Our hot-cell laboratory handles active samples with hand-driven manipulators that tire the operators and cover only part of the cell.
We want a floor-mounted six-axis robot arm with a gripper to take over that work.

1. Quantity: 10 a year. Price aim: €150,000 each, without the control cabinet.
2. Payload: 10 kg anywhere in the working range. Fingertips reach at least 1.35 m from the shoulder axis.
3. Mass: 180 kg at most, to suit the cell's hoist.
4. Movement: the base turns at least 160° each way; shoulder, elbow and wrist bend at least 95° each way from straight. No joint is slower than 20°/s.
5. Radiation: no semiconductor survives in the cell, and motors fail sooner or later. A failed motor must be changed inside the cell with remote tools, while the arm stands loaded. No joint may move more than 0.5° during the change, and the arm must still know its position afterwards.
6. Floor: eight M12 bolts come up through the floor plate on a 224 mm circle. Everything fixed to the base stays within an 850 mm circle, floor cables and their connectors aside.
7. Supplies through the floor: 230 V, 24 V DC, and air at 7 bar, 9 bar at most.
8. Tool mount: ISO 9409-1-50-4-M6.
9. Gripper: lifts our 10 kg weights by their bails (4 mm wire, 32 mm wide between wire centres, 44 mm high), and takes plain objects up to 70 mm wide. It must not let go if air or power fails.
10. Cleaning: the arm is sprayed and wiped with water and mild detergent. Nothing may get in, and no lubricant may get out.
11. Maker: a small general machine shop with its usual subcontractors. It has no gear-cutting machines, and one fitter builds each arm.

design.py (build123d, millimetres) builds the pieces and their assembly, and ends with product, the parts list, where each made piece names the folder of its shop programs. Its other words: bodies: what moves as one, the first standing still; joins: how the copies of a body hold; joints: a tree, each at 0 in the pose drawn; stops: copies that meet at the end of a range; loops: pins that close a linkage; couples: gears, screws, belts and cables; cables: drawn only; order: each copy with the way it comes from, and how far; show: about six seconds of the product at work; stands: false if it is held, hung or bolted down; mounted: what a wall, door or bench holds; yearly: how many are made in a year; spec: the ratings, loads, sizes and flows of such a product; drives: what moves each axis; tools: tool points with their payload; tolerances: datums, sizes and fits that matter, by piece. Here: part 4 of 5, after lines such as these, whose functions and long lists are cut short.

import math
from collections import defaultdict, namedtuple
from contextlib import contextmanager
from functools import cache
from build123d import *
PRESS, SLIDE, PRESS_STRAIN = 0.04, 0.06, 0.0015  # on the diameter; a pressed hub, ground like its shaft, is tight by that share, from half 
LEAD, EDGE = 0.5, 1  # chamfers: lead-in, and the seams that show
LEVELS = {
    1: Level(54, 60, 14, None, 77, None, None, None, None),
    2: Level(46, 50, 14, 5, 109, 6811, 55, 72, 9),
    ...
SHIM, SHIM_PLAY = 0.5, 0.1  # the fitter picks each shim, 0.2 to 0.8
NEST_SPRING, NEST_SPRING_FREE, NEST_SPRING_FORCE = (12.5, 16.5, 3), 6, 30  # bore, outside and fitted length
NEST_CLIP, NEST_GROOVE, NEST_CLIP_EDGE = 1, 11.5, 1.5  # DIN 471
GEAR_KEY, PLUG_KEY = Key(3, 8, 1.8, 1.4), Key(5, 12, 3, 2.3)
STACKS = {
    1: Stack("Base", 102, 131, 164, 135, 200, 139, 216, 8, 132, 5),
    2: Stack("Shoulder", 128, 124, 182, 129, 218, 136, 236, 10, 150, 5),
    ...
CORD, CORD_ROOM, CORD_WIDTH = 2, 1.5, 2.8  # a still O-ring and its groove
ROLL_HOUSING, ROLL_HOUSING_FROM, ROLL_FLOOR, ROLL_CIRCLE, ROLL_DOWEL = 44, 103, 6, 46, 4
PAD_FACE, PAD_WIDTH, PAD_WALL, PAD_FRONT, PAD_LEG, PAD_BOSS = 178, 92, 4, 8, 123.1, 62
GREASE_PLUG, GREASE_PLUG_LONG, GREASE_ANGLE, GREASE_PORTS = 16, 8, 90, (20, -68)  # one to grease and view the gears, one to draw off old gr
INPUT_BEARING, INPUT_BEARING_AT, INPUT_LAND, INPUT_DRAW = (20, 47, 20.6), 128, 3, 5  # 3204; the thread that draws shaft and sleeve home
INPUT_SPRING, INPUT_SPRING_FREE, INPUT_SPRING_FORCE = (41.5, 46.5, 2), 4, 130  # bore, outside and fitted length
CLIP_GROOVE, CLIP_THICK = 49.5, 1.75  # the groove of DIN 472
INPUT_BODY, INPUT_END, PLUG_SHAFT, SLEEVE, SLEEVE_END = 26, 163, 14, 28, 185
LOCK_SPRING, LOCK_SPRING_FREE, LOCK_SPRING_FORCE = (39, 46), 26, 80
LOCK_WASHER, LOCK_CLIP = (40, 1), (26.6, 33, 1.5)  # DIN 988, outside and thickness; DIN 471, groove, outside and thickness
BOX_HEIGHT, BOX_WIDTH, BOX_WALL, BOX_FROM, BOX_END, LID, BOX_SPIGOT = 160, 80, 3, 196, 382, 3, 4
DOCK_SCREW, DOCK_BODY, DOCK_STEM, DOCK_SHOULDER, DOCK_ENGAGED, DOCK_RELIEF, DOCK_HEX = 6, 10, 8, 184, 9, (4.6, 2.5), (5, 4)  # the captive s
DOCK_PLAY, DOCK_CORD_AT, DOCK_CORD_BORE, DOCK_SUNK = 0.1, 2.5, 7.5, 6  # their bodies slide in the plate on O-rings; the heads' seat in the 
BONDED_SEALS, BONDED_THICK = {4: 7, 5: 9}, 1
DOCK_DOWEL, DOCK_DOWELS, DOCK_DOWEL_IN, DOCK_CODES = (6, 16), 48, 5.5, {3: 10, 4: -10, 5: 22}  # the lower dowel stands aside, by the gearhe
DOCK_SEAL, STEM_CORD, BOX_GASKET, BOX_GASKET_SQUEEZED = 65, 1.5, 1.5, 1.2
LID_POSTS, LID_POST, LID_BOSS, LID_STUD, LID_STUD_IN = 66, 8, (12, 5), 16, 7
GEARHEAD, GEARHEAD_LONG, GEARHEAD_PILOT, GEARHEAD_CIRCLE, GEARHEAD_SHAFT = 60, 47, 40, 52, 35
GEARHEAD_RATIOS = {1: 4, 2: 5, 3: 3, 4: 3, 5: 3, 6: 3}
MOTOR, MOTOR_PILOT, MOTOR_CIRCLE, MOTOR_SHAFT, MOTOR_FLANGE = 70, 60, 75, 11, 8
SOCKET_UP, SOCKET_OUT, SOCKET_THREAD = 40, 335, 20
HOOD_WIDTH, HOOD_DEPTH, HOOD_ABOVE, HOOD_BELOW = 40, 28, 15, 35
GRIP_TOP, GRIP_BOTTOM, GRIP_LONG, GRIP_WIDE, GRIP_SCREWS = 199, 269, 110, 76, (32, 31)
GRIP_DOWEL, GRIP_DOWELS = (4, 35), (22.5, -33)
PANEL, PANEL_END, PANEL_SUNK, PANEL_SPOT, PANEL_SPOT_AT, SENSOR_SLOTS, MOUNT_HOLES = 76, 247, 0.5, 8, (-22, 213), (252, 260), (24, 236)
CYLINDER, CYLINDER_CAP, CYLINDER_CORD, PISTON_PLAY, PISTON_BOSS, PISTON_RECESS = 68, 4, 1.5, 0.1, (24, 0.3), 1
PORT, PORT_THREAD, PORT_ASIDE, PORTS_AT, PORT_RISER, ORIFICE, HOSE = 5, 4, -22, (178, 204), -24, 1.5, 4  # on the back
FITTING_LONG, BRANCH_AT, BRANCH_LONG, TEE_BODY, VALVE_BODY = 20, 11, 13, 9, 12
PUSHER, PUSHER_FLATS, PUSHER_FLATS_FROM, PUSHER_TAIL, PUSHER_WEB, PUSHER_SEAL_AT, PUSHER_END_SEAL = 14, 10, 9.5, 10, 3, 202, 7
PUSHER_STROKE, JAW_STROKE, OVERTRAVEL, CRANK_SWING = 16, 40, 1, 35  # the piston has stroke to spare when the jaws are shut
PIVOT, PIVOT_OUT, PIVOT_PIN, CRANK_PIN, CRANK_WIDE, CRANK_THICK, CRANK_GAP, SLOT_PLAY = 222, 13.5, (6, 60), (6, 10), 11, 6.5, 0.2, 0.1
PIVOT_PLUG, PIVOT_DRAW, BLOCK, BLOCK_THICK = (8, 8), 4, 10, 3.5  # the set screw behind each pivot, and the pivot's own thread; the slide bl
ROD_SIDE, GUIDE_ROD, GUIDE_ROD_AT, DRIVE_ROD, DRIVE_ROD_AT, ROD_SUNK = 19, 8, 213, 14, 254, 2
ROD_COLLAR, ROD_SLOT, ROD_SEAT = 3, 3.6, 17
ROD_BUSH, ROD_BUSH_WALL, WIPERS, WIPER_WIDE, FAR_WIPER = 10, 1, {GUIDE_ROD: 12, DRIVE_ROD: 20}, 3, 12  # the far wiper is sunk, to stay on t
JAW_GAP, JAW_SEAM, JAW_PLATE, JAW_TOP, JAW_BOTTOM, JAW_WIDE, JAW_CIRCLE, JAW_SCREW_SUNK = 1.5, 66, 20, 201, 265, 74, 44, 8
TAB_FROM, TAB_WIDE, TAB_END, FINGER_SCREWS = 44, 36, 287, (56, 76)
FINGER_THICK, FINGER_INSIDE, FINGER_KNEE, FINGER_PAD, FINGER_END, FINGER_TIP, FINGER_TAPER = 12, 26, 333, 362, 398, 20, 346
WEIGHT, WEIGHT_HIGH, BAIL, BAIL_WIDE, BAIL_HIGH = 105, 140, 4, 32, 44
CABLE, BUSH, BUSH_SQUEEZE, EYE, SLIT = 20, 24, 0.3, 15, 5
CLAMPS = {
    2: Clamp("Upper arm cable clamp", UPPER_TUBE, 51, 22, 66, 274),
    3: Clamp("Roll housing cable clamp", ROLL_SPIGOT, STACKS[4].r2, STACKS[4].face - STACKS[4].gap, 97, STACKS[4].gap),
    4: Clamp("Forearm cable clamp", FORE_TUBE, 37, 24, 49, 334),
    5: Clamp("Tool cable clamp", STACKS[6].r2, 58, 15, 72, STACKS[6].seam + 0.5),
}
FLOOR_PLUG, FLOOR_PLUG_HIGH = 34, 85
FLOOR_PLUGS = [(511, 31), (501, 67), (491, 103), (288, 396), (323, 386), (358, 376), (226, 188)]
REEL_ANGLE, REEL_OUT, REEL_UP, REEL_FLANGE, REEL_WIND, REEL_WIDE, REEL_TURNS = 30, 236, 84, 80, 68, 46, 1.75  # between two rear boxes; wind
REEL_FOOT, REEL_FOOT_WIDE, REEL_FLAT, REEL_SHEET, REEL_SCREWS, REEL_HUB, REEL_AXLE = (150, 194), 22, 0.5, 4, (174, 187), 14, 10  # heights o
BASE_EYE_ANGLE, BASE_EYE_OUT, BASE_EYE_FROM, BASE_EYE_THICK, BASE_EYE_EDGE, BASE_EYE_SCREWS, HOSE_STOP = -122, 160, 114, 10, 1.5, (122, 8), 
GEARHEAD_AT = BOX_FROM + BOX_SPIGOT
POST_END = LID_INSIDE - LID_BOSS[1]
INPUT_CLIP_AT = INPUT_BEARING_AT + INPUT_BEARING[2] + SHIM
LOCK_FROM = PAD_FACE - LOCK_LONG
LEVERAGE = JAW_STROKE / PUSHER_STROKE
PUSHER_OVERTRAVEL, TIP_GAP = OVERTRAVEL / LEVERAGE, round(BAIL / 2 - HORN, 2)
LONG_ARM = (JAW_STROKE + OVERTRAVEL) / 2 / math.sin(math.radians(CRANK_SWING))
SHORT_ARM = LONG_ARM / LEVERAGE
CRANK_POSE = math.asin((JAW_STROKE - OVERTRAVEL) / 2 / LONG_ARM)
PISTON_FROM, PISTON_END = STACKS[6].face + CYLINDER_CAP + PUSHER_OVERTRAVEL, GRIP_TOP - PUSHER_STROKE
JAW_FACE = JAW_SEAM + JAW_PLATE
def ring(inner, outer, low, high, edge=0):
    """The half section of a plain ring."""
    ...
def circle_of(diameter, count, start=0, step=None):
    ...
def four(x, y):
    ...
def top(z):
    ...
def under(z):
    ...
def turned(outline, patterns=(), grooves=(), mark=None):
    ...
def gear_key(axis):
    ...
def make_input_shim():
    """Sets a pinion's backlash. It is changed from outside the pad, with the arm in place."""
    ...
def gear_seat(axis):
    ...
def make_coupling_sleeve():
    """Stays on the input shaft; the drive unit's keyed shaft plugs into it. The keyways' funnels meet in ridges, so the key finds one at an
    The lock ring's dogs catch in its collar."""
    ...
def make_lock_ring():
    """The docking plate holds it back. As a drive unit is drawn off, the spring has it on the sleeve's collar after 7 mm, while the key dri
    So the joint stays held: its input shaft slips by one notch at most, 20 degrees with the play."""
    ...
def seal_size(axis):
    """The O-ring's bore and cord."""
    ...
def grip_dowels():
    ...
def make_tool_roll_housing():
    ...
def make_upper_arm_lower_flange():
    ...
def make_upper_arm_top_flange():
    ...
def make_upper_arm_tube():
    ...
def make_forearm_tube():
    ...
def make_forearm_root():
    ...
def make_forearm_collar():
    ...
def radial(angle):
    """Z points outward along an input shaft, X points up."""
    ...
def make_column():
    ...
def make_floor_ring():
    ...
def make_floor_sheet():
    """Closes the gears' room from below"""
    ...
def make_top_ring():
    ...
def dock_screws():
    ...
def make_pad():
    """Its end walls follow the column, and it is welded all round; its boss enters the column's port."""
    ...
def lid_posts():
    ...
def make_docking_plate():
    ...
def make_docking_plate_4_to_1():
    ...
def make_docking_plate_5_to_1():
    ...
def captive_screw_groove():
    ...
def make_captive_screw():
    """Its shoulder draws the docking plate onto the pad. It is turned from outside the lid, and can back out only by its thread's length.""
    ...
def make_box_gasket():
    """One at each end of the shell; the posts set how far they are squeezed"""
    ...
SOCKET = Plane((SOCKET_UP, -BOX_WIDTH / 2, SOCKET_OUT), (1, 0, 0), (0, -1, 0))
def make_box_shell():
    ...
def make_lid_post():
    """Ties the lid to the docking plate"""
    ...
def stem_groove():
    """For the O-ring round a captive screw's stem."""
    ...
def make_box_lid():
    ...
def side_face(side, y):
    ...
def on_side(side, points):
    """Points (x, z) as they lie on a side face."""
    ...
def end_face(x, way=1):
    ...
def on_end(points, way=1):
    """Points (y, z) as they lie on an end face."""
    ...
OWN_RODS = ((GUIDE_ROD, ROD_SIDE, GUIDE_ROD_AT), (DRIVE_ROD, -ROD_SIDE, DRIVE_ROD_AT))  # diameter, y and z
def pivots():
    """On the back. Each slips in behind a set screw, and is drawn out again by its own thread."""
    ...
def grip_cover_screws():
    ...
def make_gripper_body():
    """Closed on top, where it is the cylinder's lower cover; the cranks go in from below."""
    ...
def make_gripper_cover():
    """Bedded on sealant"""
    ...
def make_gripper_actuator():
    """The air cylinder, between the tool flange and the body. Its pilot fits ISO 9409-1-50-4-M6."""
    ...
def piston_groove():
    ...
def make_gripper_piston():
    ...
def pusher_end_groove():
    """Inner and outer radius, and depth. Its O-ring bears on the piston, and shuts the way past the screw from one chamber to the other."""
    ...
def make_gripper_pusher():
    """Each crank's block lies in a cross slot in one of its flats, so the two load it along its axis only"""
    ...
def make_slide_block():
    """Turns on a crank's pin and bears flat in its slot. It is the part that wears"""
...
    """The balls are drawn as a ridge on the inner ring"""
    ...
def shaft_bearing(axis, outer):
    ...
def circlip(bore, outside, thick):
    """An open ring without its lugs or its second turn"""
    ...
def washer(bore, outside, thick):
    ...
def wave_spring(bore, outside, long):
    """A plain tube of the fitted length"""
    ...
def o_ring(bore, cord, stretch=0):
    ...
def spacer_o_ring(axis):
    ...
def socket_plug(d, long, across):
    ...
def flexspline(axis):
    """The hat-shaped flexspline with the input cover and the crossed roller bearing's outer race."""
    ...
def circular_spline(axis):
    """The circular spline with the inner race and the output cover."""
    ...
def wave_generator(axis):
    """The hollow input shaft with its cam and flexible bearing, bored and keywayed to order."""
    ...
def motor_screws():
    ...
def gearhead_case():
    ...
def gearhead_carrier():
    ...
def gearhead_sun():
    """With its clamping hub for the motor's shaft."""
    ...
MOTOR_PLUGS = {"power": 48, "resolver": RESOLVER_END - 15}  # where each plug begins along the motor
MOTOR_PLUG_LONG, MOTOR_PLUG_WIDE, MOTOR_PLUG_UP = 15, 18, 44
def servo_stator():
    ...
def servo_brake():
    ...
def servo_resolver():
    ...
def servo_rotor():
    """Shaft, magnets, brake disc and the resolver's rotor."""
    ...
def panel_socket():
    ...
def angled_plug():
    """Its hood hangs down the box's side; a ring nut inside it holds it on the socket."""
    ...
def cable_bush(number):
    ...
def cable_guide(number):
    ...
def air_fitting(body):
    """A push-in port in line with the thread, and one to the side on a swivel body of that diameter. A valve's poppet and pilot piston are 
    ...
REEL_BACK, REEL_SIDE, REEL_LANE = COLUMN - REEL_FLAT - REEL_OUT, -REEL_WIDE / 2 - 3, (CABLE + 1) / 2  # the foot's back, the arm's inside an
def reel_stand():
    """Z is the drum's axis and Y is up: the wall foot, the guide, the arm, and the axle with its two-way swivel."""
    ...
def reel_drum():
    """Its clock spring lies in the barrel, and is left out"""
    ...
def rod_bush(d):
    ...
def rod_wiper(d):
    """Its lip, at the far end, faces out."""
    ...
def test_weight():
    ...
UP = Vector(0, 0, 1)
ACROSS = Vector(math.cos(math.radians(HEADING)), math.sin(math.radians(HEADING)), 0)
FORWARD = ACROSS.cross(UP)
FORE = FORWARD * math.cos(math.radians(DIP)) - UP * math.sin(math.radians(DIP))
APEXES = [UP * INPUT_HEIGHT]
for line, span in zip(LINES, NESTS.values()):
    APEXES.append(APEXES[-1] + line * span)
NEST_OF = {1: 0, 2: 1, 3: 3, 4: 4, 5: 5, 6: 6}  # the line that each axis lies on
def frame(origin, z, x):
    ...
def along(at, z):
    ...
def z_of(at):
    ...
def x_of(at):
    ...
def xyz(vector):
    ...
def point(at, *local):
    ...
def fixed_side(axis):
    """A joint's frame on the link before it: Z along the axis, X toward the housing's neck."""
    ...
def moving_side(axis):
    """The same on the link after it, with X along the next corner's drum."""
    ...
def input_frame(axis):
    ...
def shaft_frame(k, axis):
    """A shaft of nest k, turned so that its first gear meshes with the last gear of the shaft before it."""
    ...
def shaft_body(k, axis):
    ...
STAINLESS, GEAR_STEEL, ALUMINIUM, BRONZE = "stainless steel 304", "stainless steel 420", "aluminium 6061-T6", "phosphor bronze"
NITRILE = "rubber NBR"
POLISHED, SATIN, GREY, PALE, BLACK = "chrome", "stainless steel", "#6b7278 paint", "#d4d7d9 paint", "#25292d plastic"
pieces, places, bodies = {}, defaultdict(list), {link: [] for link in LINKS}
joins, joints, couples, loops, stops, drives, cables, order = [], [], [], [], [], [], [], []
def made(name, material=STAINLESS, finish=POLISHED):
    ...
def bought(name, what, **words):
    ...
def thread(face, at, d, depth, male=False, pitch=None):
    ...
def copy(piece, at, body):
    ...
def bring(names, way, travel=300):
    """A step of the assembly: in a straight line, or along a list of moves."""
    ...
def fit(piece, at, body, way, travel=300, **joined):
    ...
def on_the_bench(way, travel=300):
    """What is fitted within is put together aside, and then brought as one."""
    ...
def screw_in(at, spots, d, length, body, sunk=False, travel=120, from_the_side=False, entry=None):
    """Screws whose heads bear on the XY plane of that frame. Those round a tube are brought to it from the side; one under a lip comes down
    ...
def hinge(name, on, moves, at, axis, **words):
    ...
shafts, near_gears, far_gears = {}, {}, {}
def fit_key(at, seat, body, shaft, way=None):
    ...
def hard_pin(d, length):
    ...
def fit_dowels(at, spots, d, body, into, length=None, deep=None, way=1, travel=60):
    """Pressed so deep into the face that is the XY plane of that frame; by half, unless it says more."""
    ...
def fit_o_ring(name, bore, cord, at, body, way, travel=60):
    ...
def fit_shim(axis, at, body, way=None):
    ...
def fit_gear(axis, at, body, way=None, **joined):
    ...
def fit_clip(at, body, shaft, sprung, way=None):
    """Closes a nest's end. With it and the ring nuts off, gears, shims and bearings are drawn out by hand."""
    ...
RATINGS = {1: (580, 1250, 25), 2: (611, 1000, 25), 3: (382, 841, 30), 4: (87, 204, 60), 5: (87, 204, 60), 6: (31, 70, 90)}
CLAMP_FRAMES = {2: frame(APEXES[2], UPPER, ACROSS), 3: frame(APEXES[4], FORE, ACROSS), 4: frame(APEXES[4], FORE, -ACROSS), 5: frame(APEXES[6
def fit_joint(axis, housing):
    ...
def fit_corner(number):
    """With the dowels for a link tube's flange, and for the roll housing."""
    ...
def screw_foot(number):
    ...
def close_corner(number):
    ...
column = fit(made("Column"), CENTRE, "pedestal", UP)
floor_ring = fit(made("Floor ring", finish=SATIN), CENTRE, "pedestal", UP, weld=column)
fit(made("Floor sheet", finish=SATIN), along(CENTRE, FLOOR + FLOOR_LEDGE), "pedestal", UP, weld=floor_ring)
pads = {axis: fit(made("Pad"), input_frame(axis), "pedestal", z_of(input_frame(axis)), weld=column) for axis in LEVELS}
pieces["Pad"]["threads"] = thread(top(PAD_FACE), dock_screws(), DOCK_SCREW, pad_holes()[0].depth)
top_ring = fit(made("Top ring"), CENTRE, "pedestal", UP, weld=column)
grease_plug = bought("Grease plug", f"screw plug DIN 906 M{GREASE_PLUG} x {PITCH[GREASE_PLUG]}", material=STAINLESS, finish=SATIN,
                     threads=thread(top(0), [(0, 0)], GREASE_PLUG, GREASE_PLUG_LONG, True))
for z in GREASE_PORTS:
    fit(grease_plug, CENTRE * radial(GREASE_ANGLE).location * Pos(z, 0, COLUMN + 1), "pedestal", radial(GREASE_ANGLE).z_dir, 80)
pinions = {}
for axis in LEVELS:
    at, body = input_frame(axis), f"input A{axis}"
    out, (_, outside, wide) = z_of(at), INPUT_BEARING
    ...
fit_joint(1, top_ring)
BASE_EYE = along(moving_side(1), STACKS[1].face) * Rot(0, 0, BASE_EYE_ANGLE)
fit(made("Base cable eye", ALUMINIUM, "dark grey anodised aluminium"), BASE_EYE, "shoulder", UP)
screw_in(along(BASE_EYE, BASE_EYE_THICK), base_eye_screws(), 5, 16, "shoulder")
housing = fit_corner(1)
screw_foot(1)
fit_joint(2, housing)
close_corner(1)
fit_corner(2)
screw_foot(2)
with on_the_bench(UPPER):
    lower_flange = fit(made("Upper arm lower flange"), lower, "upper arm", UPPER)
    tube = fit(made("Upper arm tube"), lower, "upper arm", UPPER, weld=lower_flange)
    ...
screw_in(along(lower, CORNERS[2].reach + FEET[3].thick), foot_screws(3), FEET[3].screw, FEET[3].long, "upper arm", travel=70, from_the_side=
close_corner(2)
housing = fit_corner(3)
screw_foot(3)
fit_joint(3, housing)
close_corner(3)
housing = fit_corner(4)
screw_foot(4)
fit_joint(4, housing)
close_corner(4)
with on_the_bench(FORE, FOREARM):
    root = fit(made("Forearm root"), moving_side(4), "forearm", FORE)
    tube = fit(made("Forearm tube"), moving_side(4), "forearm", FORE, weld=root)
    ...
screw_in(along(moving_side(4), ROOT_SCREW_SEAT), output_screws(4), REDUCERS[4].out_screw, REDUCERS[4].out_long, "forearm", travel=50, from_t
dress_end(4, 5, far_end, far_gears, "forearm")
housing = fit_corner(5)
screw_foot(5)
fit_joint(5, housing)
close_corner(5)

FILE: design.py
with on_the_bench(-ACROSS):
    at, body = shaft_frame(6, 6), shaft_body(6, 6)
    fit_corner(6)
    housing = fit(made("Tool roll housing"), fixed_side(6), "wrist", -UP)
    screw_in(along(fixed_side(6), ROLL_HOUSING_FROM + ROLL_FLOOR), circle_of(ROLL_CIRCLE, 6), 5, 2 * ROLL_FLOOR, "wrist")
    fit_joint(6, housing)
    through_opening = [UP * 26, ACROSS * -100]
    fit_shim(6, at, body, through_opening)
    fit_key(at, gear_seat(6), body, shafts[6, 6], [x_of(at) * (GEAR_KEY.sunk + 0.5), UP * 20, ACROSS * -100])
    near_gears[6, 6] = fit_gear(6, at, body, through_opening)
    fit_clip(at, body, shafts[6, 6], True, [UP * 10, ACROSS * -100])
screw_foot(6)
close_corner(6)

# ---------------------------------------------------------------- gripper
TOOL = moving_side(6)
JAWS = {"right": TOOL, "left": TOOL * Rot(0, 0, 180)}
# At 7 bar the piston draws with 2430 N: 490 N a jaw, 350 N after friction. Biting at 0.3, the serrations then hold 210 N, twice the payload's weight.
AIR_BAR_MOST = 9
BACK, rods = -Plane(TOOL).y_dir, {}


def rod_frame(at, y, z, x=JAW_SEAM + ROD_SEAT, way=-1):
    return at * Location(Plane((x, y, z), (0, 1, 0), (way, 0, 0)))


def port_frame(y, z):
    return TOOL * side_face(-1, y).location * Pos(*on_side(-1, [(PORT_ASIDE, z)])[0])


def fit_block(body, slotted, crank, middle, way, slot, arm):
    """It turns on the crank's pin and slides in its slot, by as much as the end of that arm rises and falls on its arc."""
    fit(made("Slide block", BRONZE, "bronze"), along(frame(middle.position, way, slot), -BLOCK_THICK / 2), body, way, 40)
    ends = sorted(round(arm * (math.cos(angle) - math.cos(CRANK_POSE)), 2) for angle in (0, math.radians(CRANK_SWING)))
    joints.append({"name": body, "type": "slide", "on": slotted, "moves": body, "at": xyz(middle.position), "axis": xyz(slot), "range": ends})
    loops.append({"between": [body, crank], "at": xyz(middle.position), "axis": xyz(way)})


PORTS = [port_frame(GRIP_WIDE / 2, PORTS_AT[0]), port_frame(GRIP_WIDE / 2 - PANEL_SUNK, PORTS_AT[1])]

with on_the_bench(-UP, 80):
    gripper_body = fit(made("Gripper body", ALUMINIUM, "aluminium"), TOOL, "tool", UP)
    fit_o_ring("Pusher O-ring", PUSHER, CORD, along(TOOL, PUSHER_SEAL_AT), "tool", UP)
    for at in JAWS.values():
        for d, y, z in OWN_RODS:
            bush = bought(f"Rod bush {d}", f"wrapped bronze bush ISO 3547, {d} x {d + 2 * ROD_BUSH_WALL} x {ROD_BUSH}", material=BRONZE, finish="bronze")
            wiper = bought(f"Rod wiper {d}", f"sealing ring G {d} x {WIPERS[d]} x {WIPER_WIDE}", material=NITRILE, finish="black rubber")
            for way, sunk in ((1, WIPER_WIDE), (-1, FAR_WIPER + WIPER_WIDE)):
                seat = rod_frame(at, y, z, way * (GRIP_LONG / 2 - sunk), way)
                fit(bush, along(seat, -ROD_BUSH), "tool", z_of(seat), 60, press=gripper_body)
                fit(wiper, seat, "tool", z_of(seat), 60, press=gripper_body)
    for side, at in JAWS.items():
        fit(made("Jaw block", "aluminium 7075-T6", "aluminium"), at, f"{side} jaw", x_of(at))
    for side, at in JAWS.items():
        rods[side] = [fit(made(name, GEAR_STEEL, SATIN), rod_frame(at, y, z), f"{side} jaw", x_of(at)) for name, (_, y, z) in zip(("Guide rod", "Drive rod"), OWN_RODS)]
    with on_the_bench(-UP, 120):
        pusher = fit(made("Gripper pusher", GEAR_STEEL, SATIN), TOOL, "pusher", UP)
        for side, at in JAWS.items():
            inward, body, (pin, long) = Plane(at).y_dir, f"{side} crank", CRANK_PIN
            crank_at = at * Location(Plane((PIVOT_OUT, -CRANK_HUB / 2, PIVOT), (-math.cos(CRANK_POSE), 0, -math.sin(CRANK_POSE)), (0, 1, 0)))
            short_pin, long_pin = crank_at * Pos(SHORT_ARM, 0, (CRANK_HUB - PUSHER_WEB) / 2 - CRANK_GAP - long), crank_at * Pos(0, LONG_ARM, -ROD_SLOT)
            with on_the_bench(-inward, 60):
                crank = fit(made("Bell crank", GEAR_STEEL, SATIN), crank_at, body, UP)
                fit(hard_pin(pin, long), short_pin, body, inward, 40, press=crank)
                fit(hard_pin(pin, long), long_pin, body, -inward, 40, press=crank)
                fit_block(f"{side} pusher block", "pusher", body, along(short_pin, long - (BLOCK_THICK - SLOT_PLAY) / 2), inward, x_of(at), -SHORT_ARM)
                fit_block(f"{side} jaw block", f"{side} jaw", body, along(long_pin, (BLOCK_THICK - SLOT_PLAY) / 2), -inward, -UP, LONG_ARM)
            hinge(body, "tool", body, point(crank_at, 0, 0, CRANK_HUB / 2), inward)
            joints.append({"name": f"{side} jaw", "type": "slide", "on": "tool", "moves": f"{side} jaw", "axis": xyz(x_of(at)), "range": [-TIP_GAP, JAW_STROKE],
                           "at": xyz(point(at, GRIP_LONG / 2 - WIPER_WIDE - ROD_BUSH / 2, -ROD_SIDE, DRIVE_ROD_AT))})
    back = TOOL * side_face(-1, GRIP_WIDE / 2 - PANEL_SUNK).location
    pivot = bought("Dowel 6x60", f"hardened pull dowel ISO 8735 {PIVOT_PIN[0]} m6 x {PIVOT_PIN[1]}, with M{PIVOT_DRAW} thread", material=GEAR_STEEL, finish=SATIN)
    plug = bought(f"Set screw M{PIVOT_PLUG[0]}x{PIVOT_PLUG[1]}", f"ISO4026 M{PIVOT_PLUG[0]}x{PIVOT_PLUG[1]}", finish=SATIN)
    for piece, z in ((pivot, -PIVOT_PLUG[1] - PIVOT_PIN[1]), (plug, 0)):
        bring([copy(piece, back * Pos(x, y, z), "tool") for x, y in pivots()], BACK, 120)
    fit(made("Gripper cover", ALUMINIUM, "aluminium"), TOOL, "tool", -UP, 60)
    screw_in(along(TOOL, GRIP_BOTTOM), grip_cover_screws(), 4, 12, "tool", sunk=True)
    fit_o_ring("Pusher end O-ring", PUSHER_END_SEAL, CYLINDER_CORD, along(TOOL, PISTON_END - PISTON_RECESS + pusher_end_groove()[2] / 2), "pusher", UP)
    with on_the_bench(UP, 60):
        piston = fit(made("Gripper piston", "aluminium 7075-T6", "aluminium"), TOOL, "pusher", UP)
        fit_o_ring("Piston O-ring", CYLINDER - 2 * CORD, CORD, along(TOOL, piston_groove().middle), "pusher", UP)
    screw_in(TOOL * under(PISTON_FROM).location, [(0, 0)], 5, 16, "pusher", sunk=True)
    with on_the_bench(UP, 60):
        cylinder = fit(made("Gripper actuator", ALUMINIUM, "dark grey anodised aluminium"), TOOL, "tool", UP)
        fit_dowels(along(TOOL, GRIP_TOP), grip_dowels(), GRIP_DOWEL[0], "tool", cylinder, GRIP_DOWEL[1], (GRIP_DOWEL[1] + GRIP_TOP - STACKS[6].face) / 2)
        fit_o_ring("Cylinder O-ring", CYLINDER + 1, CYLINDER_CORD, along(TOOL, GRIP_TOP - 0.4 * CYLINDER_CORD), "tool", -UP)
    for side, at in JAWS.items():
        fit(made("Jaw plate", ALUMINIUM, "aluminium"), at, f"{side} jaw", x_of(at), press=rods[side])
        screw_in(at * end_face(JAW_FACE - JAW_SCREW_SUNK).location, on_end(jaw_screws()), 5, 20, f"{side} jaw")
    fittings = (("Air fitting", "push-in swivel run tee", 7), ("Check valve", "pilot-operated check valve, with push-in swivel ports,", 20))
    for port, (name, what, grams) in zip(PORTS, fittings):
        fit(bought(name, f"{what} M{PORT} for {HOSE} mm hose, 10 bar, with sealing ring", material="brass C360", finish="nickel", grams=grams,
                   threads=thread(top(0), [(0, 0)], PORT, PORT_THREAD, True)), port, "tool", BACK, 40)
screw_in(along(TOOL, GRIP_BOTTOM - 4), four(*GRIP_SCREWS), 5, 100, "tool", travel=40)


def fit_finger(side):
    at = JAWS[side]
    finger = fit(made("Finger", GEAR_STEEL, "blackened steel"), at, f"{side} jaw", x_of(at))
    screw_in(along(at, TAB_END + FINGER_THICK - 5.5), [(x, 0) for x in FINGER_SCREWS], 5, 16, f"{side} jaw", travel=60)
    return finger


finger = fit_finger("right")
weight = fit(bought("Test weight", "10 kg test weight with wire bail", material="cast iron", finish="#2b3035 paint", grams=10000, prop=True),
             frame((APEXES[6].X, APEXES[6].Y, 0), UP, ACROSS), "weight", x_of(JAWS["left"]))
other_finger = fit_finger("left")
# It hangs free on the fingertips' horns, and comes away in any direction once the jaws are open
joints.append({"name": "weight", "type": "slide", "on": "tool", "moves": "weight", "at": xyz(point(places["Test weight"][0], 0, 0, WEIGHT_HIGH + BAIL_HIGH)), "axis": xyz(FORWARD),
               "range": [0, 2 * BAIL_WIDE], "after": {"grip": PUSHER_STROKE}, "comes_out": True, "holds_by": [finger, weight]})
joints.append({"name": "grip", "type": "slide", "on": "tool", "moves": "pusher", "at": xyz(point(TOOL, 0, 0, GRIP_TOP + 0.5)), "axis": xyz(-UP), "range": [-TIP_GAP / LEVERAGE, PUSHER_STROKE]})
stops += [{"joint": "grip", "at": -TIP_GAP / LEVERAGE, "between": [finger, other_finger]}, {"joint": "grip", "at": PUSHER_STROKE, "between": [piston, gripper_body]}]

# ---------------------------------------------------------------- hose reel and drive units
# The reel's spring keeps the gripper's cable drawn in. It pays out 580 mm and keeps 0.4 of a turn; A1 takes 420 at either end of its range, A2 up to 140
REEL = frame(radial(REEL_ANGLE).z_dir * REEL_OUT + UP * REEL_UP, radial(REEL_ANGLE).y_dir, radial(REEL_ANGLE).z_dir)
what = f"spring hose reel with wall foot, guide and two-way swivel, for 1 m of {CABLE} mm twin hose, 20 N, 10 bar"
bring([copy(bought(f"Hose reel {part}", what, material=STAINLESS, finish=BLACK, grams=grams), REEL, body) for part, body, grams in (("stand", "pedestal", 600), ("drum", "reel", 1100))], x_of(REEL))
screw_in(REEL * end_face(REEL_BACK + REEL_SHEET).location, [(z - REEL_UP, 0) for z in REEL_SCREWS], 5, 10, "pedestal")
hinge("reel", "pedestal", "reel", REEL.position, z_of(REEL))
fit(bought("Hose stop", f"two-piece rubber hose stop for {CABLE} mm", material="rubber EPDM", finish="black rubber"), BASE_EYE * Pos(BASE_EYE_OUT, 0, BASE_EYE_THICK), "shoulder", x_of(BASE_EYE), 60)

SERVO = "synchronous servo motor, 70 frame, 230 V, 1.4 N m, 3 N m peak, with resolver and 24 V holding brake"


def screw_sealed(at, spots, d):
    """From a docking plate's face, on bonded seals."""
    seat = at * under(PAD_FACE + DOCK_SUNK).location
    seal = bought(f"Bonded seal M{d}", f"bonded seal M{d}, {BONDED_SEALS[d]} x {BONDED_THICK}, stainless ring with nitrile lip", material=STAINLESS, finish=SATIN)
    bring([copy(seal, seat * Pos(x, y, -BONDED_THICK), "pedestal") for x, y in spots], z_of(seat), 60)
    screw_in(seat, spots, d, 25, "pedestal")


for axis, ratio in GEARHEAD_RATIOS.items():
    at, body, rotor_body = input_frame(axis), f"input A{axis}", f"rotor A{axis}"
    out, head, motor, socket = z_of(at), along(at, GEARHEAD_AT), along(at, GEARHEAD_AT + GEARHEAD_LONG), at * SOCKET.location
    what = f"planetary gearbox, size 60, {ratio}:1, with output shaft seal"
    tapped_holes = thread(under(0), circle_of(GEARHEAD_CIRCLE, 4, 45), 5, 11) + thread(top(GEARHEAD_LONG), motor_screws(), 5, 12)
    with on_the_bench(out):
        fit(made("Docking plate" + ("" if ratio == 3 else f" {ratio} to 1"), ALUMINIUM, "aluminium"), at, "pedestal", out)
        fit_o_ring("Gearhead O-ring", GEARHEAD_PILOT, STEM_CORD, along(head, -0.4 * STEM_CORD), "pedestal", out)
        gearhead = [copy(bought(f"Gearhead {ratio} to 1 {part}", what, material="alloy steel 42CrMo4", finish=SATIN, grams=grams, **words), head, owner)
                    for part, owner, grams, words in (("case", "pedestal", 640, {"threads": tapped_holes}), ("carrier", body, 190, {}), ("sun", rotor_body, 70, {}))]
        bring(gearhead, out)
        screw_sealed(at, circle_of(GEARHEAD_CIRCLE, 4, 45), 5)
        servo = [copy(bought(f"Servo {part}", SERVO, material="mild steel S235", finish=finish, grams=grams), motor, owner)
                 for part, owner, finish, grams in (("stator", "pedestal", "black paint", 1050), ("rotor", rotor_body, SATIN, 420), ("brake", "pedestal", "black paint", 330), ("resolver", "pedestal", "black paint", 120))]
        bring(servo, out)
        joins.append([servo[1], gearhead[2], "press"])  # the gearhead's clamping hub, tightened through a port in its flange with the key upright and the resolver at zero
        screw_in(along(motor, MOTOR_FLANGE), motor_screws(), 5, 16, "pedestal")
        for x, y in dock_screws():
            with on_the_bench(out):
                fit(made("Captive screw", "stainless steel 316", SATIN), at * Pos(x, y), "pedestal", out)
                fit_o_ring("Captive screw O-ring", DOCK_CORD_BORE, STEM_CORD, at * Pos(x, y, captive_screw_groove().middle), "pedestal", -out)
        gasket = made("Box gasket", NITRILE, "black rubber")
        fit(gasket, along(at, BOX_FROM), "pedestal", out)
        fit(made("Box shell", "aluminium 6063-T6", GREY), at, "pedestal", out)
        fit(bought("Panel socket", "hybrid servo socket, IP67 with its panel seal, 14 poles, 400 V 10 A, M20 x 1", material="brass C360", finish="nickel", grams=45,
                   threads=thread(top(0), [(0, 0)], SOCKET_THREAD, BOX_WALL + 1.5, True) + thread(top(12), [(0, 0)], SOCKET_THREAD - 2, 10, True, 1)), socket, "pedestal", z_of(socket), 60)
        with on_the_bench(out):
            fit(made("Box lid", ALUMINIUM, GREY), at, "pedestal", out)
            fit(gasket, along(at, BOX_END - LID - BOX_GASKET), "pedestal", -out, 60)
            for x, y in dock_screws():
                fit_o_ring("Stem O-ring", DOCK_STEM, STEM_CORD, at * Pos(x, y, stem_groove().middle), "pedestal", out)
            for x, y in lid_posts():
                fit(bought("Lid stud", f"ROD M4x{LID_STUD}", finish=SATIN), at * Pos(x, y, POST_END + LID_STUD_IN), "pedestal", -out, 60)
                fit(made("Lid post", ALUMINIUM, "aluminium"), at * Pos(x, y), "pedestal", -out, 60)
        screw_sealed(at, lid_posts(), 4)
        fit_o_ring("Docking O-ring", DOCK_SEAL, CORD, along(at, PAD_FACE + CORD_ROOM / 2), "pedestal", -out)
    fit(bought("Angled plug", "hybrid servo plug, angled, 14 poles, 400 V 10 A", material="zinc", finish=BLACK, grams=120, threads=thread(under(2), [(0, 0)], SOCKET_THREAD - 2, 11, pitch=1)), socket, "pedestal", z_of(socket), 60)
    hinge(rotor_body, "pedestal", rotor_body, point(motor, 0, 0, 3), -out)
    rated, peak, speed = RATINGS[axis]
    drives.append({"joint": f"A{axis}", "by": servo[:2], "rated": rated, "peak": peak, "speed": speed, "brake": True, **({"with": f"A{axis - 1}"} if axis > 1 else {})})

    # Every mesh is 1:1. A shaft also turns once for each turn of a joint that it passes through, and the controller adds that
    # to the motor's travel; a couple has one drive, so each shaft follows its own axis alone
    for k in range(NEST_OF[axis], 0, -1):
        couples.append({"follows": shaft_body(k - 1, axis), "drive": shaft_body(k, axis), "ratio": 1, "between": [far_gears[k - 1, axis], near_gears[k, axis]]})
    couples.append({"follows": body, "drive": shaft_body(0, axis), "ratio": 1, "between": [pinions[axis], near_gears[0, axis]]})
    couples.append({"follows": rotor_body, "drive": body, "ratio": ratio, "between": [gearhead[2], gearhead[1]], "unit": True})
pieces["Captive screw"]["threads"] = thread(under(PAD_FACE - DOCK_ENGAGED), [(0, 0)], DOCK_SCREW, DOCK_SHOULDER - DOCK_RELIEF[1] - PAD_FACE + DOCK_ENGAGED, True)
drives.append({"joint": "grip", "by": [cylinder, piston], "rated": 2400, "peak": 3000, "speed": 4})

connector = bought("Floor connector", "hybrid servo connector, straight, 14 poles, 400 V 10 A", material="zinc", finish=BLACK, grams=150)
gripper_connector = bought("Gripper connector", "two-way air coupling, straight, 10 bar, with a shut-off valve in each way", material="zinc", finish=BLACK, grams=150)
bring([copy(connector if k < len(LEVELS) else gripper_connector, Pos(x, y, 0), "pedestal") for k, (x, y) in enumerate(FLOOR_PLUGS)], UP)

# ================================================================ cables
# The cabinet stands outside the cell and is left out: its cables end at the seven floor connectors.
# Rails: 230 V AC mains to six servo controllers (2.5 A rated, 7.5 A peak), each behind a 6 A breaker; 24 V DC, fused at 10 A, for brakes and valve;
#   7 V 10 kHz resolver excitation from each controller.
# Motors A1 to A6: U, V, W and earth (4 x 1 mm2, 5.4 A peak), brake (2 x 0.5 mm2, 0.4 A, from the controller's brake output),
#   resolver (3 shielded pairs) and thermistor (1 pair), all in one hybrid cable a unit: connector, angled plug, socket, motor.
#   The earth core lands on the socket's shell and on the motor's case; the pedestal is bonded to the cell's earthed floor plate by its bolts.
#   The cores inside a sheath are drawn as one cable
#   Each controller counts its resolver's turns, on a battery while the mains are off.
#   A unit is changed without losing the zero. Every unit leaves the bench with its key upright at the resolver's zero, and is pushed on with its brake released,
#   so the resolver reads how far the key turns to enter a keyway; the brake closes before the screws draw the unit home and free the lock.
#   The lock has kept the input shaft within 20 degrees of its last count, and the keyways lie 60 apart:
#   only one fits, and the count goes on from it, as exact as the bench's setting (1 degree of the key is 0.17 mm at full reach).
#   If a count is lost, the joints are jogged from A1 outward until their zero marks line up in the cell's camera. The marks are 0.35 wide, and the nearest
#   wrong keyway moves them 0.55 or more, so they only have to pick the keyway.
# Gripper: two 4 mm air hoses in the sheath that runs outside the arm, from a 5/3 valve with exhausted centre (24 V, 0.1 A) and throttles, 7 bar, 9 at most.
#   The check valve is screwed into the closing port, and opens only to pressure in the opening line: without power or air, or with a hose torn off, the jaws stay shut
#   until the trapped air has leaked away. The spring that must hold them after that is still to be worked out.
#   A pressure switch reports the grip.
# The two-channel stop button and the cell door's interlock open the controllers' torque-off inputs and the 24 V brake rail.
def beside_arm(across, forward, up):
    return ACROSS * across + FORWARD * forward + UP * up


def lay(d, *stations):
    """A cable through (body, point) or (body, point, direction); without a direction it runs on smoothly."""
    points = [Vector(station[1]) for station in stations]
    through = []
    for k, (body, _, *way) in enumerate(stations):
        way = way[0] if way else (points[k + 1] - points[k]).normalized() + (points[k] - points[k - 1]).normalized()
        through.append([body, xyz(points[k]), xyz(Vector(way).normalized())])
    cables.append({"d": d, "finish": "black rubber", "through": through})


def eye(number, body):
    """Into a clamp's eye, and out of it."""
    clamp, at = CLAMPS[number], CLAMP_FRAMES[number]
    return [(body, point(at, clamp.eye, 0, clamp.at + z), z_of(at)) for z in (0, clamp.wide)]


def drive_cable(axis, plug, floor, foot, high, belly=0, swing=0):
    """Down from the hood, which it may swing away from, along the floor, up at its foot, and in a half circle onto its connector."""
    socket, foot, end = input_frame(axis) * SOCKET.location, Vector(foot), Vector(FLOOR_PLUGS[plug])
    hood, drop = (point(socket, -HOOD_BELOW - down, 0, 2 + HOOD_DEPTH / 2 + out) for down, out in ((0, 0), (40 + swing / 2, swing)))
    path, across = [Vector(x, y, CABLE / 2 + 0.5) for x, y in floor], end - foot
    ways = [after - before for before, after in zip([drop, *path], [*path[1:], foot])]
    spring, rise = UP * (high - across.length / 2), foot + across.normalized() * belly + UP * 65
    stations = [(hood, -UP), (drop, -UP), *[(spot, (way.X, way.Y, 0)) for spot, way in zip(path, ways)], (rise, UP), (foot + spring, UP), (foot + across / 2 + UP * high, across),
                (end + spring, -UP), (end + UP * FLOOR_PLUG_HIGH, -UP)]
    lay(CABLE, *[("pedestal", *station) for station in stations])


drive_cable(3, 0, [(-68, -355), (10, -368), (139, -335), (233, -286), (305, -207), (346, -115), (388, -36)], (410, -8), 192, belly=20)
drive_cable(6, 1, [(264, -216), (305, -150), (328, -72), (378, 2)], (402, 28), 188, belly=18)
drive_cable(1, 2, [(360, 112)], (392, 166), 165)
drive_cable(4, 5, [(144, 301), (200, 256), (262, 222), (330, 208), (398, 224)], (440, 262), 162, swing=12)
drive_cable(2, 4, [(-189, 275), (-102, 322), (60, 372), (160, 338), (245, 266), (338, 248)], (388, 280), 157, swing=12)
drive_cable(5, 3, [(-333, -26), (-326, 70), (-296, 210), (-215, 335), (-80, 400), (80, 414), (165, 380), (235, 318), (288, 286)], (345, 290), 160, swing=12)

# In each box, from the socket to the motor's two plugs
for axis in LEVELS:
    at = input_frame(axis)
    socket, motor = at * SOCKET.location, along(at, GEARHEAD_AT + GEARHEAD_LONG)
    for d, side, face in ((7, -1, MOTOR_PLUGS["power"] + MOTOR_PLUG_LONG), (5, 1, MOTOR_PLUGS["resolver"])):
        bend = side * (GEARHEAD_AT + GEARHEAD_LONG + face - SOCKET_OUT) - 4
        lay(d, *[("pedestal", point(socket, 3, side * 4, -depth), -z_of(socket)) for depth in (BOX_WALL + 1.5, BOX_WIDTH / 2 - bend)],
            ("pedestal", point(motor, SOCKET_UP + 3, 0, face), z_of(motor) * side))


def round_forearm(distance, angle, radius):
    return "forearm", point(frame(APEXES[4], FORE, ACROSS) * Rot(0, 0, -angle), radius, 0, distance)


def on_reel(back):
    """So many degrees back along the winding from where the cable leaves it. It changes lanes in the first turn's last quarter."""
    at, lane = REEL * Rot(0, 0, back), REEL_LANE * max(-1, min(1, (315 - back) / 45))
    return "pedestal", point(at, -REEL_WIND, 0, lane), Plane(at).y_dir + z_of(at) * (0.3 if lane == 0 else 0)


# Two hoses from the floor connector to the reel's swivel
for side in (1, -1):
    start, end = Vector(*FLOOR_PLUGS[6], FLOOR_PLUG_HIGH) + z_of(REEL) * side * 0.75 * HOSE, point(REEL, 0, REEL_HUB, REEL_SIDE - REEL_SHEET - (2 - 0.75 * side) * HOSE)
    lay(HOSE, ("pedestal", start, UP), ("pedestal", (start + end) / 2 + UP * (start - end).length * 0.6, end - start), ("pedestal", end, -UP))

# The gripper's cable: off the reel, up beside the pedestal through the eye on the base flange, over the shoulder, a loop at the elbow, half round the forearm, past the wrist.
# The hose stop rests on that eye, so the bow over the shoulder stays slack; A2 lifts it off when it needs more.
# The cable is clamped on the upper arm and at the tool; between these it slides, so A4's twist spreads over more than a metre.
lay(CABLE, *[on_reel(back) for back in range(round(360 * REEL_TURNS), -1, -45)], ("pedestal", point(REEL, -REEL_WIND, REEL_FOOT[0] - REEL_UP + 3 * REEL_SHEET, REEL_LANE), UP),
    *[("shoulder", point(BASE_EYE, BASE_EYE_OUT, 0, z), UP) for z in (0, BASE_EYE_THICK + HOSE_STOP[1])],
    *[("shoulder", beside_arm(*spot)) for spot in ((76, -113, 443), (27, -67, 563), (-62, -8, 615))],
    ("upper arm", beside_arm(-185, 55, 640)), *eye(2, "upper arm"), ("upper arm", beside_arm(-225, 178, 795)),
    *[("elbow", beside_arm(*spot)) for spot in ((-147, 174, 843), (-64, 176, 920), (8, 250, 962))], *eye(3, "elbow"),
    round_forearm(205, 16, 84), round_forearm(243, 64, 56), round_forearm(281, 140, 48), *eye(4, "forearm"),
    *[("wrist", beside_arm(*spot)) for spot in ((-232, 572, 622), (-305, 655, 545))], *eye(5, "wrist"))


def behind_tool(body, distance, angle, radius):
    return body, APEXES[6] - UP * distance - (ACROSS * math.cos(math.radians(angle)) + FORWARD * math.sin(math.radians(angle))) * radius


# Its two hoses hang in a loop behind the cylinder, long enough for half a turn of A6 either way
for side, port, low, sag in zip((1, -1), PORTS, PORTS_AT, (184, 190)):
    body, mouth, way = eye(5, "wrist")[1]
    lay(HOSE, (body, mouth + FORWARD * side * HOSE, way), *[behind_tool("wrist", *spot) for spot in ((sag - 3, 10, 86), (sag, 22, 125), (sag, 36, 158))],
        *[behind_tool("tool", *spot) for spot in (((sag + low) / 2, 50, 152), (low, 62, 105))], ("tool", point(port, 0, 0, FITTING_LONG), -BACK))

# The pilot hose, in a half circle from the tee in the opening port to the check valve
start, end = (point(port, BRANCH_LONG, 0, BRANCH_AT) for port in PORTS)
lay(HOSE, ("tool", start, ACROSS), ("tool", (start + end) / 2 + ACROSS * (start - end).length / 2, -UP), ("tool", end, -ACROSS))


def placed(piece, shape):
    return [at * shape for at in places[piece]]


if __name__ == "__main__":
    assembly = Compound(children=[
        *placed("Column", make_column()),  # Column
        *placed("Floor ring", make_floor_ring()),  # Floor ring
        *placed("Floor sheet", make_floor_sheet()),  # Floor sheet
        *placed("Pad", make_pad()),  # Pad
        *placed("Top ring", make_top_ring()),  # Top ring
        *placed("Grease plug", socket_plug(GREASE_PLUG, GREASE_PLUG_LONG, 8)),  # Grease plug
        *placed("Input spring", wave_spring(*INPUT_SPRING)),  # Input spring
        *placed("Bearing 3204 inner ring", bearing_ring(*INPUT_BEARING, outer=False)),  # Bearing 3204 inner ring
        *placed("Bearing 3204 outer ring", bearing_ring(*INPUT_BEARING, outer=True)),  # Bearing 3204 outer ring
        *placed("Input shim", make_input_shim()),  # Input shim
        *placed("Retaining ring", circlip(INPUT_BEARING[1] - 2 * INPUT_LAND, CLIP_GROOVE - SHIM_PLAY, CLIP_THICK)),  # Retaining ring
        *placed("Input shaft A1", make_input_shaft_a1()),  # Input shaft A1
        *placed("Key 3x3x8", parallel_key(GEAR_KEY)),  # Key 3x3x8
        *placed("Key 3x3x14", parallel_key(gear_key(2))),  # Key 3x3x14
        *placed("Key 5x5x12", parallel_key(PLUG_KEY)),  # Key 5x5x12
        *placed("Mitre gear 54", make_mitre_gear_54()),  # Mitre gear 54

        *placed("Coupling sleeve", make_coupling_sleeve()),  # Coupling sleeve
        *placed("Lock spring", wave_spring(*LOCK_SPRING, LOCK_FROM - INPUT_CLIP_AT - CLIP_THICK)),  # Lock spring
        *placed("Lock ring", make_lock_ring()),  # Lock ring
        *placed("Lock washer", washer(SLEEVE + SLIDE, *LOCK_WASHER)),  # Lock washer
        *placed("Lock circlip", circlip(*LOCK_CLIP)),  # Lock circlip
        *placed("Dowel 6x16", dowel(*DOCK_DOWEL)),  # Dowel 6x16
        *placed("Input shaft A2", make_input_shaft_a2()),  # Input shaft A2
        *placed("Mitre gear 46", make_mitre_gear_46()),  # Mitre gear 46
        *placed("Input shaft A3", make_input_shaft_a3()),  # Input shaft A3
        *placed("Mitre gear 38", make_mitre_gear_38()),  # Mitre gear 38
        *placed("Input shaft A4", make_input_shaft_a4()),  # Input shaft A4
        *placed("Mitre gear 30", make_mitre_gear_30()),  # Mitre gear 30
        *placed("Input shaft A5", make_input_shaft_a5()),  # Input shaft A5
        *placed("Mitre gear 22", make_mitre_gear_22()),  # Mitre gear 22
        *placed("Input shaft A6", make_input_shaft_a6()),  # Input shaft A6
        *placed("Mitre gear 14", make_mitre_gear_14()),  # Mitre gear 14
        *placed("Gear shim 60", make_gear_shim_60()),  # Gear shim 60
        *placed("Gear shim 50", make_gear_shim_50()),  # Gear shim 50
        *placed("Gear shim 40", make_gear_shim_40()),  # Gear shim 40
        *placed("Gear shim 30", make_gear_shim_30()),  # Gear shim 30
        *placed("Gear shim 20", make_gear_shim_20()),  # Gear shim 20
        *placed("Gear shim 12", make_gear_shim_12()),  # Gear shim 12
        *placed("Bearing shim 72", make_bearing_shim_72()),  # Bearing shim 72
        *placed("Bearing shim 58", make_bearing_shim_58()),  # Bearing shim 58
        *placed("Bearing shim 47", make_bearing_shim_47()),  # Bearing shim 47
        *placed("Bearing shim 37", make_bearing_shim_37()),  # Bearing shim 37
        *placed("Ring nut M48", make_ring_nut_m48()),  # Ring nut M48
        *placed("Ring nut M38", make_ring_nut_m38()),  # Ring nut M38
        *placed("Ring nut M28", make_ring_nut_m28()),  # Ring nut M28
        *placed("Ring nut M18", make_ring_nut_m18()),  # Ring nut M18
        *placed("Nest spring", wave_spring(*NEST_SPRING)),  # Nest spring
        *placed("Nest circlip", circlip(NEST_GROOVE, NEST_SPRING[1] - 2 * LEAD, NEST_CLIP)),  # Nest circlip
        *placed("Dowel 8x16", dowel(8, 16)),  # Dowel 8x16
        *placed("Dowel 5x12", dowel(5, 12)),  # Dowel 5x12
        *placed("Dowel 4x35", dowel(4, 35)),  # Dowel 4x35
        *placed("Dowel 4x10", dowel(4, 10)),  # Dowel 4x10
        *placed("Diamond pin 8x60", diamond_pin(*seat_pin(1))),  # Diamond pin 8x60
        *placed("Diamond pin 6x50", diamond_pin(*seat_pin(3))),  # Diamond pin 6x50
        *placed("Diamond pin 4x35", diamond_pin(*seat_pin(4))),  # Diamond pin 4x35
        *placed("Diamond pin 3x26", diamond_pin(*seat_pin(6))),  # Diamond pin 3x26
        *placed("Diamond pin 8x22", diamond_pin(*output_pin(1))),  # Diamond pin 8x22
        *placed("Diamond pin 8x16", diamond_pin(*output_pin(2))),  # Diamond pin 8x16
        *placed("Diamond pin 6x14", diamond_pin(*output_pin(3))),  # Diamond pin 6x14
        *placed("Diamond pin 4x10", diamond_pin(*output_pin(4))),  # Diamond pin 4x10
        *placed("Base flexspline", flexspline(1)),  # Base flexspline
        *placed("Base circular spline", circular_spline(1)),  # Base circular spline
        *placed("Base wave generator", wave_generator(1)),  # Base wave generator
        *placed("Drive stub A1", make_drive_stub_a1()),  # Drive stub A1
        *placed("Column shaft A2", make_column_shaft_a2()),  # Column shaft A2
        *placed("Bearing 6811 inner ring", shaft_bearing(2, outer=False)),  # Bearing 6811 inner ring
        *placed("Bearing 6811 outer ring", shaft_bearing(2, outer=True)),  # Bearing 6811 outer ring
        *placed("Column shaft A3", make_column_shaft_a3()),  # Column shaft A3
        *placed("Bearing 6809 inner ring", shaft_bearing(3, outer=False)),  # Bearing 6809 inner ring
        *placed("Bearing 6809 outer ring", shaft_bearing(3, outer=True)),  # Bearing 6809 outer ring
        *placed("Column shaft A4", make_column_shaft_a4()),  # Column shaft A4
        *placed("Bearing 6807 inner ring", shaft_bearing(4, outer=False)),  # Bearing 6807 inner ring
        *placed("Bearing 6807 outer ring", shaft_bearing(4, outer=True)),  # Bearing 6807 outer ring
        *placed("Column shaft A5", make_column_shaft_a5()),  # Column shaft A5
        *placed("Bearing 6805 inner ring", shaft_bearing(5, outer=False)),  # Bearing 6805 inner ring
        *placed("Bearing 6805 outer ring", shaft_bearing(5, outer=True)),  # Bearing 6805 outer ring
        *placed("Column shaft A6", make_column_shaft_a6()),  # Column shaft A6
        *placed("Bearing 6901 inner ring", shaft_bearing(6, outer=False)),  # Bearing 6901 inner ring
        *placed("Bearing 6901 outer ring", shaft_bearing(6, outer=True)),  # Bearing 6901 outer ring
        *placed("Base O-ring", spacer_o_ring(1)),  # Base O-ring
        *placed("Base spacer ring", make_base_spacer_ring()),  # Base spacer ring
        *placed("Base reducer ring", make_base_reducer_ring()),  # Base reducer ring
        *placed("Socket screw M8x65", socket_screw(8, 65)),  # Socket screw M8x65
        *placed("Base joint O-ring", o_ring(*seal_size(1))),  # Base joint O-ring
        *placed("Base flange", make_base_flange()),  # Base flange
        *placed("Base cable eye", make_base_cable_eye()),  # Base cable eye
        *placed("Shoulder housing", make_shoulder_housing()),  # Shoulder housing
        *placed("Socket screw M8x30", socket_screw(8, 30)),  # Socket screw M8x30
        *placed("Shoulder flexspline", flexspline(2)),  # Shoulder flexspline
        *placed("Shoulder circular spline", circular_spline(2)),  # Shoulder circular spline
        *placed("Shoulder wave generator", wave_generator(2)),  # Shoulder wave generator
        *placed("Drive stub A2", make_drive_stub_a2()),  # Drive stub A2
        *placed("Shoulder shaft A3", make_shoulder_shaft_a3()),  # Shoulder shaft A3
        *placed("Shoulder shaft A4", make_shoulder_shaft_a4()),  # Shoulder shaft A4
        *placed("Shoulder shaft A5", make_shoulder_shaft_a5()),  # Shoulder shaft A5
        *placed("Shoulder shaft A6", make_shoulder_shaft_a6()),  # Shoulder shaft A6
        *placed("Shoulder O-ring", spacer_o_ring(2)),  # Shoulder O-ring
        *placed("Shoulder spacer ring", make_shoulder_spacer_ring()),  # Shoulder spacer ring
        *placed("Shoulder reducer ring", make_shoulder_reducer_ring()),  # Shoulder reducer ring
        *placed("Shoulder joint O-ring", o_ring(*seal_size(2))),  # Shoulder joint O-ring
        *placed("Shoulder flange", make_shoulder_flange()),  # Shoulder flange
        *placed("Countersunk screw M8x20", socket_screw(8, 20, sunk=True)),  # Countersunk screw M8x20
        *placed("Shoulder housing gasket", make_shoulder_housing_gasket()),  # Shoulder housing gasket
        *placed("Shoulder housing cover", make_shoulder_housing_cover()),  # Shoulder housing cover
        *placed("Socket screw M5x10", socket_screw(5, 10)),  # Socket screw M5x10
        *placed("Upper arm corner", make_upper_arm_corner()),  # Upper arm corner
        *placed("Socket screw M8x20", socket_screw(8, 20)),  # Socket screw M8x20
        *placed("Upper arm lower flange", make_upper_arm_lower_flange()),  # Upper arm lower flange
        *placed("Upper arm tube", make_upper_arm_tube()),  # Upper arm tube
        *placed("Upper arm cable clamp", make_upper_arm_cable_clamp()),  # Upper arm cable clamp
        *placed("Upper arm top flange", make_upper_arm_top_flange()),  # Upper arm top flange
        *placed("Cable bush 22", cable_bush(2)),  # Cable bush 22
        *placed("Socket screw M4x16", socket_screw(4, 16)),  # Socket screw M4x16
        *placed("Upper arm shaft A3", make_upper_arm_shaft_a3()),  # Upper arm shaft A3
        *placed("Upper arm shaft A4", make_upper_arm_shaft_a4()),  # Upper arm shaft A4
        *placed("Upper arm shaft A5", make_upper_arm_shaft_a5()),  # Upper arm shaft A5
        *placed("Upper arm shaft A6", make_upper_arm_shaft_a6()),  # Upper arm shaft A6
        *placed("Socket screw M5x20", socket_screw(5, 20)),  # Socket screw M5x20
        *placed("Upper arm corner gasket", make_upper_arm_corner_gasket()),  # Upper arm corner gasket
        *placed("Upper arm corner cover", make_upper_arm_corner_cover()),  # Upper arm corner cover
        *placed("Socket screw M4x8", socket_screw(4, 8)),  # Socket screw M4x8
        *placed("Elbow housing", make_elbow_housing()),  # Elbow housing
        *placed("Elbow flexspline", flexspline(3)),  # Elbow flexspline
        *placed("Elbow circular spline", circular_spline(3)),  # Elbow circular spline
        *placed("Elbow wave generator", wave_generator(3)),  # Elbow wave generator
        *placed("Drive stub A3", make_drive_stub_a3()),  # Drive stub A3
        *placed("Elbow shaft A4", make_elbow_shaft_a4()),  # Elbow shaft A4
        *placed("Elbow shaft A5", make_elbow_shaft_a5()),  # Elbow shaft A5
        *placed("Elbow shaft A6", make_elbow_shaft_a6()),  # Elbow shaft A6
        *placed("Elbow O-ring", spacer_o_ring(3)),  # Elbow O-ring
        *placed("Elbow spacer ring", make_elbow_spacer_ring()),  # Elbow spacer ring
        *placed("Elbow reducer ring", make_elbow_reducer_ring()),  # Elbow reducer ring
        *placed("Socket screw M6x55", socket_screw(6, 55)),  # Socket screw M6x55
        *placed("Elbow joint O-ring", o_ring(*seal_size(3))),  # Elbow joint O-ring
        *placed("Elbow flange", make_elbow_flange()),  # Elbow flange
        *placed("Countersunk screw M6x20", socket_screw(6, 20, sunk=True)),  # Countersunk screw M6x20
        *placed("Elbow housing gasket", make_elbow_housing_gasket()),  # Elbow housing gasket
        *placed("Elbow housing cover", make_elbow_housing_cover()),  # Elbow housing cover
        *placed("Forearm corner", make_forearm_corner()),  # Forearm corner
        *placed("Socket screw M8x16", socket_screw(8, 16)),  # Socket screw M8x16
        *placed("Forearm flexspline", flexspline(4)),  # Forearm flexspline
        *placed("Forearm circular spline", circular_spline(4)),  # Forearm circular spline
        *placed("Forearm wave generator", wave_generator(4)),  # Forearm wave generator
        *placed("Drive stub A4", make_drive_stub_a4()),  # Drive stub A4
        *placed("Forearm shaft A5", make_forearm_shaft_a5()),  # Forearm shaft A5
        *placed("Forearm shaft A6", make_forearm_shaft_a6()),  # Forearm shaft A6
        *placed("Forearm O-ring", spacer_o_ring(4)),  # Forearm O-ring
        *placed("Forearm spacer ring", make_forearm_spacer_ring()),  # Forearm spacer ring
        *placed("Forearm reducer ring", make_forearm_reducer_ring()),  # Forearm reducer ring
        *placed("Socket screw M4x40", socket_screw(4, 40)),  # Socket screw M4x40
        *placed("Forearm joint O-ring", o_ring(*seal_size(4))),  # Forearm joint O-ring
        *placed("Roll housing cable clamp", make_roll_housing_cable_clamp()),  # Roll housing cable clamp
        *placed("Cable guide 11", cable_guide(3)),  # Cable guide 11
        *placed("Forearm corner gasket", make_forearm_corner_gasket()),  # Forearm corner gasket
        *placed("Forearm corner cover", make_forearm_corner_cover()),  # Forearm corner cover
        *placed("Forearm root", make_forearm_root()),  # Forearm root
        *placed("Forearm tube", make_forearm_tube()),  # Forearm tube
        *placed("Forearm cable clamp", make_forearm_cable_clamp()),  # Forearm cable clamp
        *placed("Forearm collar", make_forearm_collar()),  # Forearm collar
        *placed("Cable guide 24", cable_guide(4)),  # Cable guide 24
        *placed("Wrist housing", make_wrist_housing()),  # Wrist housing
        *placed("Socket screw M4x20", socket_screw(4, 20)),  # Socket screw M4x20
        *placed("Wrist flexspline", flexspline(5)),  # Wrist flexspline
        *placed("Wrist circular spline", circular_spline(5)),  # Wrist circular spline
        *placed("Wrist wave generator", wave_generator(5)),  # Wrist wave generator
        *placed("Drive stub A5", make_drive_stub_a5()),  # Drive stub A5
        *placed("Wrist shaft A6", make_wrist_shaft_a6()),  # Wrist shaft A6
        *placed("Wrist O-ring", spacer_o_ring(5)),  # Wrist O-ring
        *placed("Wrist spacer ring", make_wrist_spacer_ring()),  # Wrist spacer ring
        *placed("Wrist reducer ring", make_wrist_reducer_ring()),  # Wrist reducer ring
        *placed("Wrist joint O-ring", o_ring(*seal_size(5))),  # Wrist joint O-ring
        *placed("Wrist flange", make_wrist_flange()),  # Wrist flange
        *placed("Countersunk screw M4x12", socket_screw(4, 12, sunk=True)),  # Countersunk screw M4x12
        *placed("Wrist housing gasket", make_wrist_housing_gasket()),  # Wrist housing gasket
        *placed("Wrist housing cover", make_wrist_housing_cover()),  # Wrist housing cover
        *placed("Tool corner", make_tool_corner()),  # Tool corner
        *placed("Tool roll housing", make_tool_roll_housing()),  # Tool roll housing
        *placed("Socket screw M5x12", socket_screw(5, 12)),  # Socket screw M5x12
        *placed("Tool flexspline", flexspline(6)),  # Tool flexspline
        *placed("Tool circular spline", circular_spline(6)),  # Tool circular spline
        *placed("Tool wave generator", wave_generator(6)),  # Tool wave generator
        *placed("Drive stub A6", make_drive_stub_a6()),  # Drive stub A6
        *placed("Tool O-ring", spacer_o_ring(6)),  # Tool O-ring
        *placed("Tool reducer ring", make_tool_reducer_ring()),  # Tool reducer ring
        *placed("Socket screw M3x30", socket_screw(3, 30)),  # Socket screw M3x30
        *placed("Tool joint O-ring", o_ring(*seal_size(6))),  # Tool joint O-ring
        *placed("Tool cable clamp", make_tool_cable_clamp()),  # Tool cable clamp
        *placed("Cable bush 15", cable_bush(5)),  # Cable bush 15
        *placed("Tool flange", make_tool_flange()),  # Tool flange
        *placed("Socket screw M5x16", socket_screw(5, 16)),  # Socket screw M5x16
        *placed("Tool corner gasket", make_tool_corner_gasket()),  # Tool corner gasket
        *placed("Tool corner cover", make_tool_corner_cover()),  # Tool corner cover
        *placed("Socket screw M3x8", socket_screw(3, 8)),  # Socket screw M3x8
        *placed("Gripper body", make_gripper_body()),  # Gripper body
        *placed("Pusher O-ring", o_ring(PUSHER, CORD, -0.17)),  # Pusher O-ring
        *placed("Rod bush 8", rod_bush(GUIDE_ROD)),  # Rod bush 8
        *placed("Rod wiper 8", rod_wiper(GUIDE_ROD)),  # Rod wiper 8
        *placed("Rod bush 14", rod_bush(DRIVE_ROD)),  # Rod bush 14
        *placed("Rod wiper 14", rod_wiper(DRIVE_ROD)),  # Rod wiper 14
        *placed("Jaw block", make_jaw_block()),  # Jaw block
        *placed("Drive rod", make_drive_rod()),  # Drive rod
        *placed("Bell crank", make_bell_crank()),  # Bell crank
        *placed("Dowel 6x10", dowel(*CRANK_PIN)),  # Dowel 6x10
        *placed("Dowel 6x60", pull_dowel(*PIVOT_PIN)),  # Dowel 6x60
        *placed("Set screw M8x8", socket_plug(*PIVOT_PLUG, 4)),  # Set screw M8x8
        *placed("Slide block", make_slide_block()),  # Slide block
        *placed("Gripper cover", make_gripper_cover()),  # Gripper cover
        *placed("Gripper actuator", make_gripper_actuator()),  # Gripper actuator
        *placed("Cylinder O-ring", o_ring(CYLINDER + 1, CYLINDER_CORD)),  # Cylinder O-ring
        *placed("Air fitting", air_fitting(TEE_BODY)),  # Air fitting

        *placed("Check valve", air_fitting(VALVE_BODY)),  # Check valve
        *placed("Gripper pusher", make_gripper_pusher()),  # Gripper pusher
        *placed("Pusher end O-ring", o_ring(PUSHER_END_SEAL, CYLINDER_CORD, 0.2)),  # Pusher end O-ring
        *placed("Gripper piston", make_gripper_piston()),  # Gripper piston
        *placed("Piston O-ring", o_ring(CYLINDER - 2 * CORD, CORD, 0.14)),  # Piston O-ring
        *placed("Countersunk screw M5x16", socket_screw(5, 16, sunk=True)),  # Countersunk screw M5x16
        *placed("Guide rod", make_guide_rod()),  # Guide rod
        *placed("Jaw plate", make_jaw_plate()),  # Jaw plate
        *placed("Socket screw M5x25", socket_screw(5, 25)),  # Socket screw M5x25
        *placed("Socket screw M5x100", socket_screw(5, 100)),  # Socket screw M5x100
        *placed("Finger", make_finger()),  # Finger
        *placed("Test weight", test_weight()),  # Test weight
        *placed("Hose reel stand", reel_stand()),  # Hose reel stand
        *placed("Hose reel drum", reel_drum()),  # Hose reel drum
        *placed("Hose stop", turned(ring(CABLE / 2, HOSE_STOP[0] / 2, 0, HOSE_STOP[1], EDGE))),  # Hose stop
        *placed("Docking plate", make_docking_plate()),  # Docking plate
        *placed("Docking plate 4 to 1", make_docking_plate_4_to_1()),  # Docking plate 4 to 1
        *placed("Docking plate 5 to 1", make_docking_plate_5_to_1()),  # Docking plate 5 to 1
        *placed("Docking O-ring", o_ring(DOCK_SEAL, CORD, 0.2)),  # Docking O-ring
        *placed("Gearhead O-ring", o_ring(GEARHEAD_PILOT, STEM_CORD, 0.1)),  # Gearhead O-ring
        *placed("Bonded seal M5", washer(5.1, BONDED_SEALS[5], BONDED_THICK)),  # Bonded seal M5
        *placed("Bonded seal M4", washer(4.1, BONDED_SEALS[4], BONDED_THICK)),  # Bonded seal M4
        *placed("Gearhead 4 to 1 case", gearhead_case()),  # Gearhead 4 to 1 case
        *placed("Gearhead 4 to 1 carrier", gearhead_carrier()),  # Gearhead 4 to 1 carrier
        *placed("Gearhead 4 to 1 sun", gearhead_sun()),  # Gearhead 4 to 1 sun
        *placed("Servo stator", servo_stator()),  # Servo stator
        *placed("Servo rotor", servo_rotor()),  # Servo rotor
        *placed("Servo brake", servo_brake()),  # Servo brake
        *placed("Servo resolver", servo_resolver()),  # Servo resolver
        *placed("Lid post", make_lid_post()),  # Lid post
        *placed("Socket screw M4x25", socket_screw(4, 25)),  # Socket screw M4x25
        *placed("Captive screw", make_captive_screw()),  # Captive screw
        *placed("Captive screw O-ring", o_ring(DOCK_CORD_BORE, STEM_CORD)),  # Captive screw O-ring
        *placed("Stem O-ring", o_ring(DOCK_STEM, STEM_CORD, -0.17)),  # Stem O-ring
        *placed("Box gasket", make_box_gasket()),  # Box gasket
        *placed("Lid stud", turned(ring(0, 2, -LID_STUD, 0, 0.4))),  # Lid stud
        *placed("Box shell", make_box_shell()),  # Box shell
        *placed("Panel socket", panel_socket()),  # Panel socket
        *placed("Box lid", make_box_lid()),  # Box lid
        *placed("Angled plug", angled_plug()),  # Angled plug
        *placed("Gearhead 5 to 1 case", gearhead_case()),  # Gearhead 5 to 1 case
        *placed("Gearhead 5 to 1 carrier", gearhead_carrier()),  # Gearhead 5 to 1 carrier
        *placed("Gearhead 5 to 1 sun", gearhead_sun()),  # Gearhead 5 to 1 sun
        *placed("Gearhead 3 to 1 case", gearhead_case()),  # Gearhead 3 to 1 case
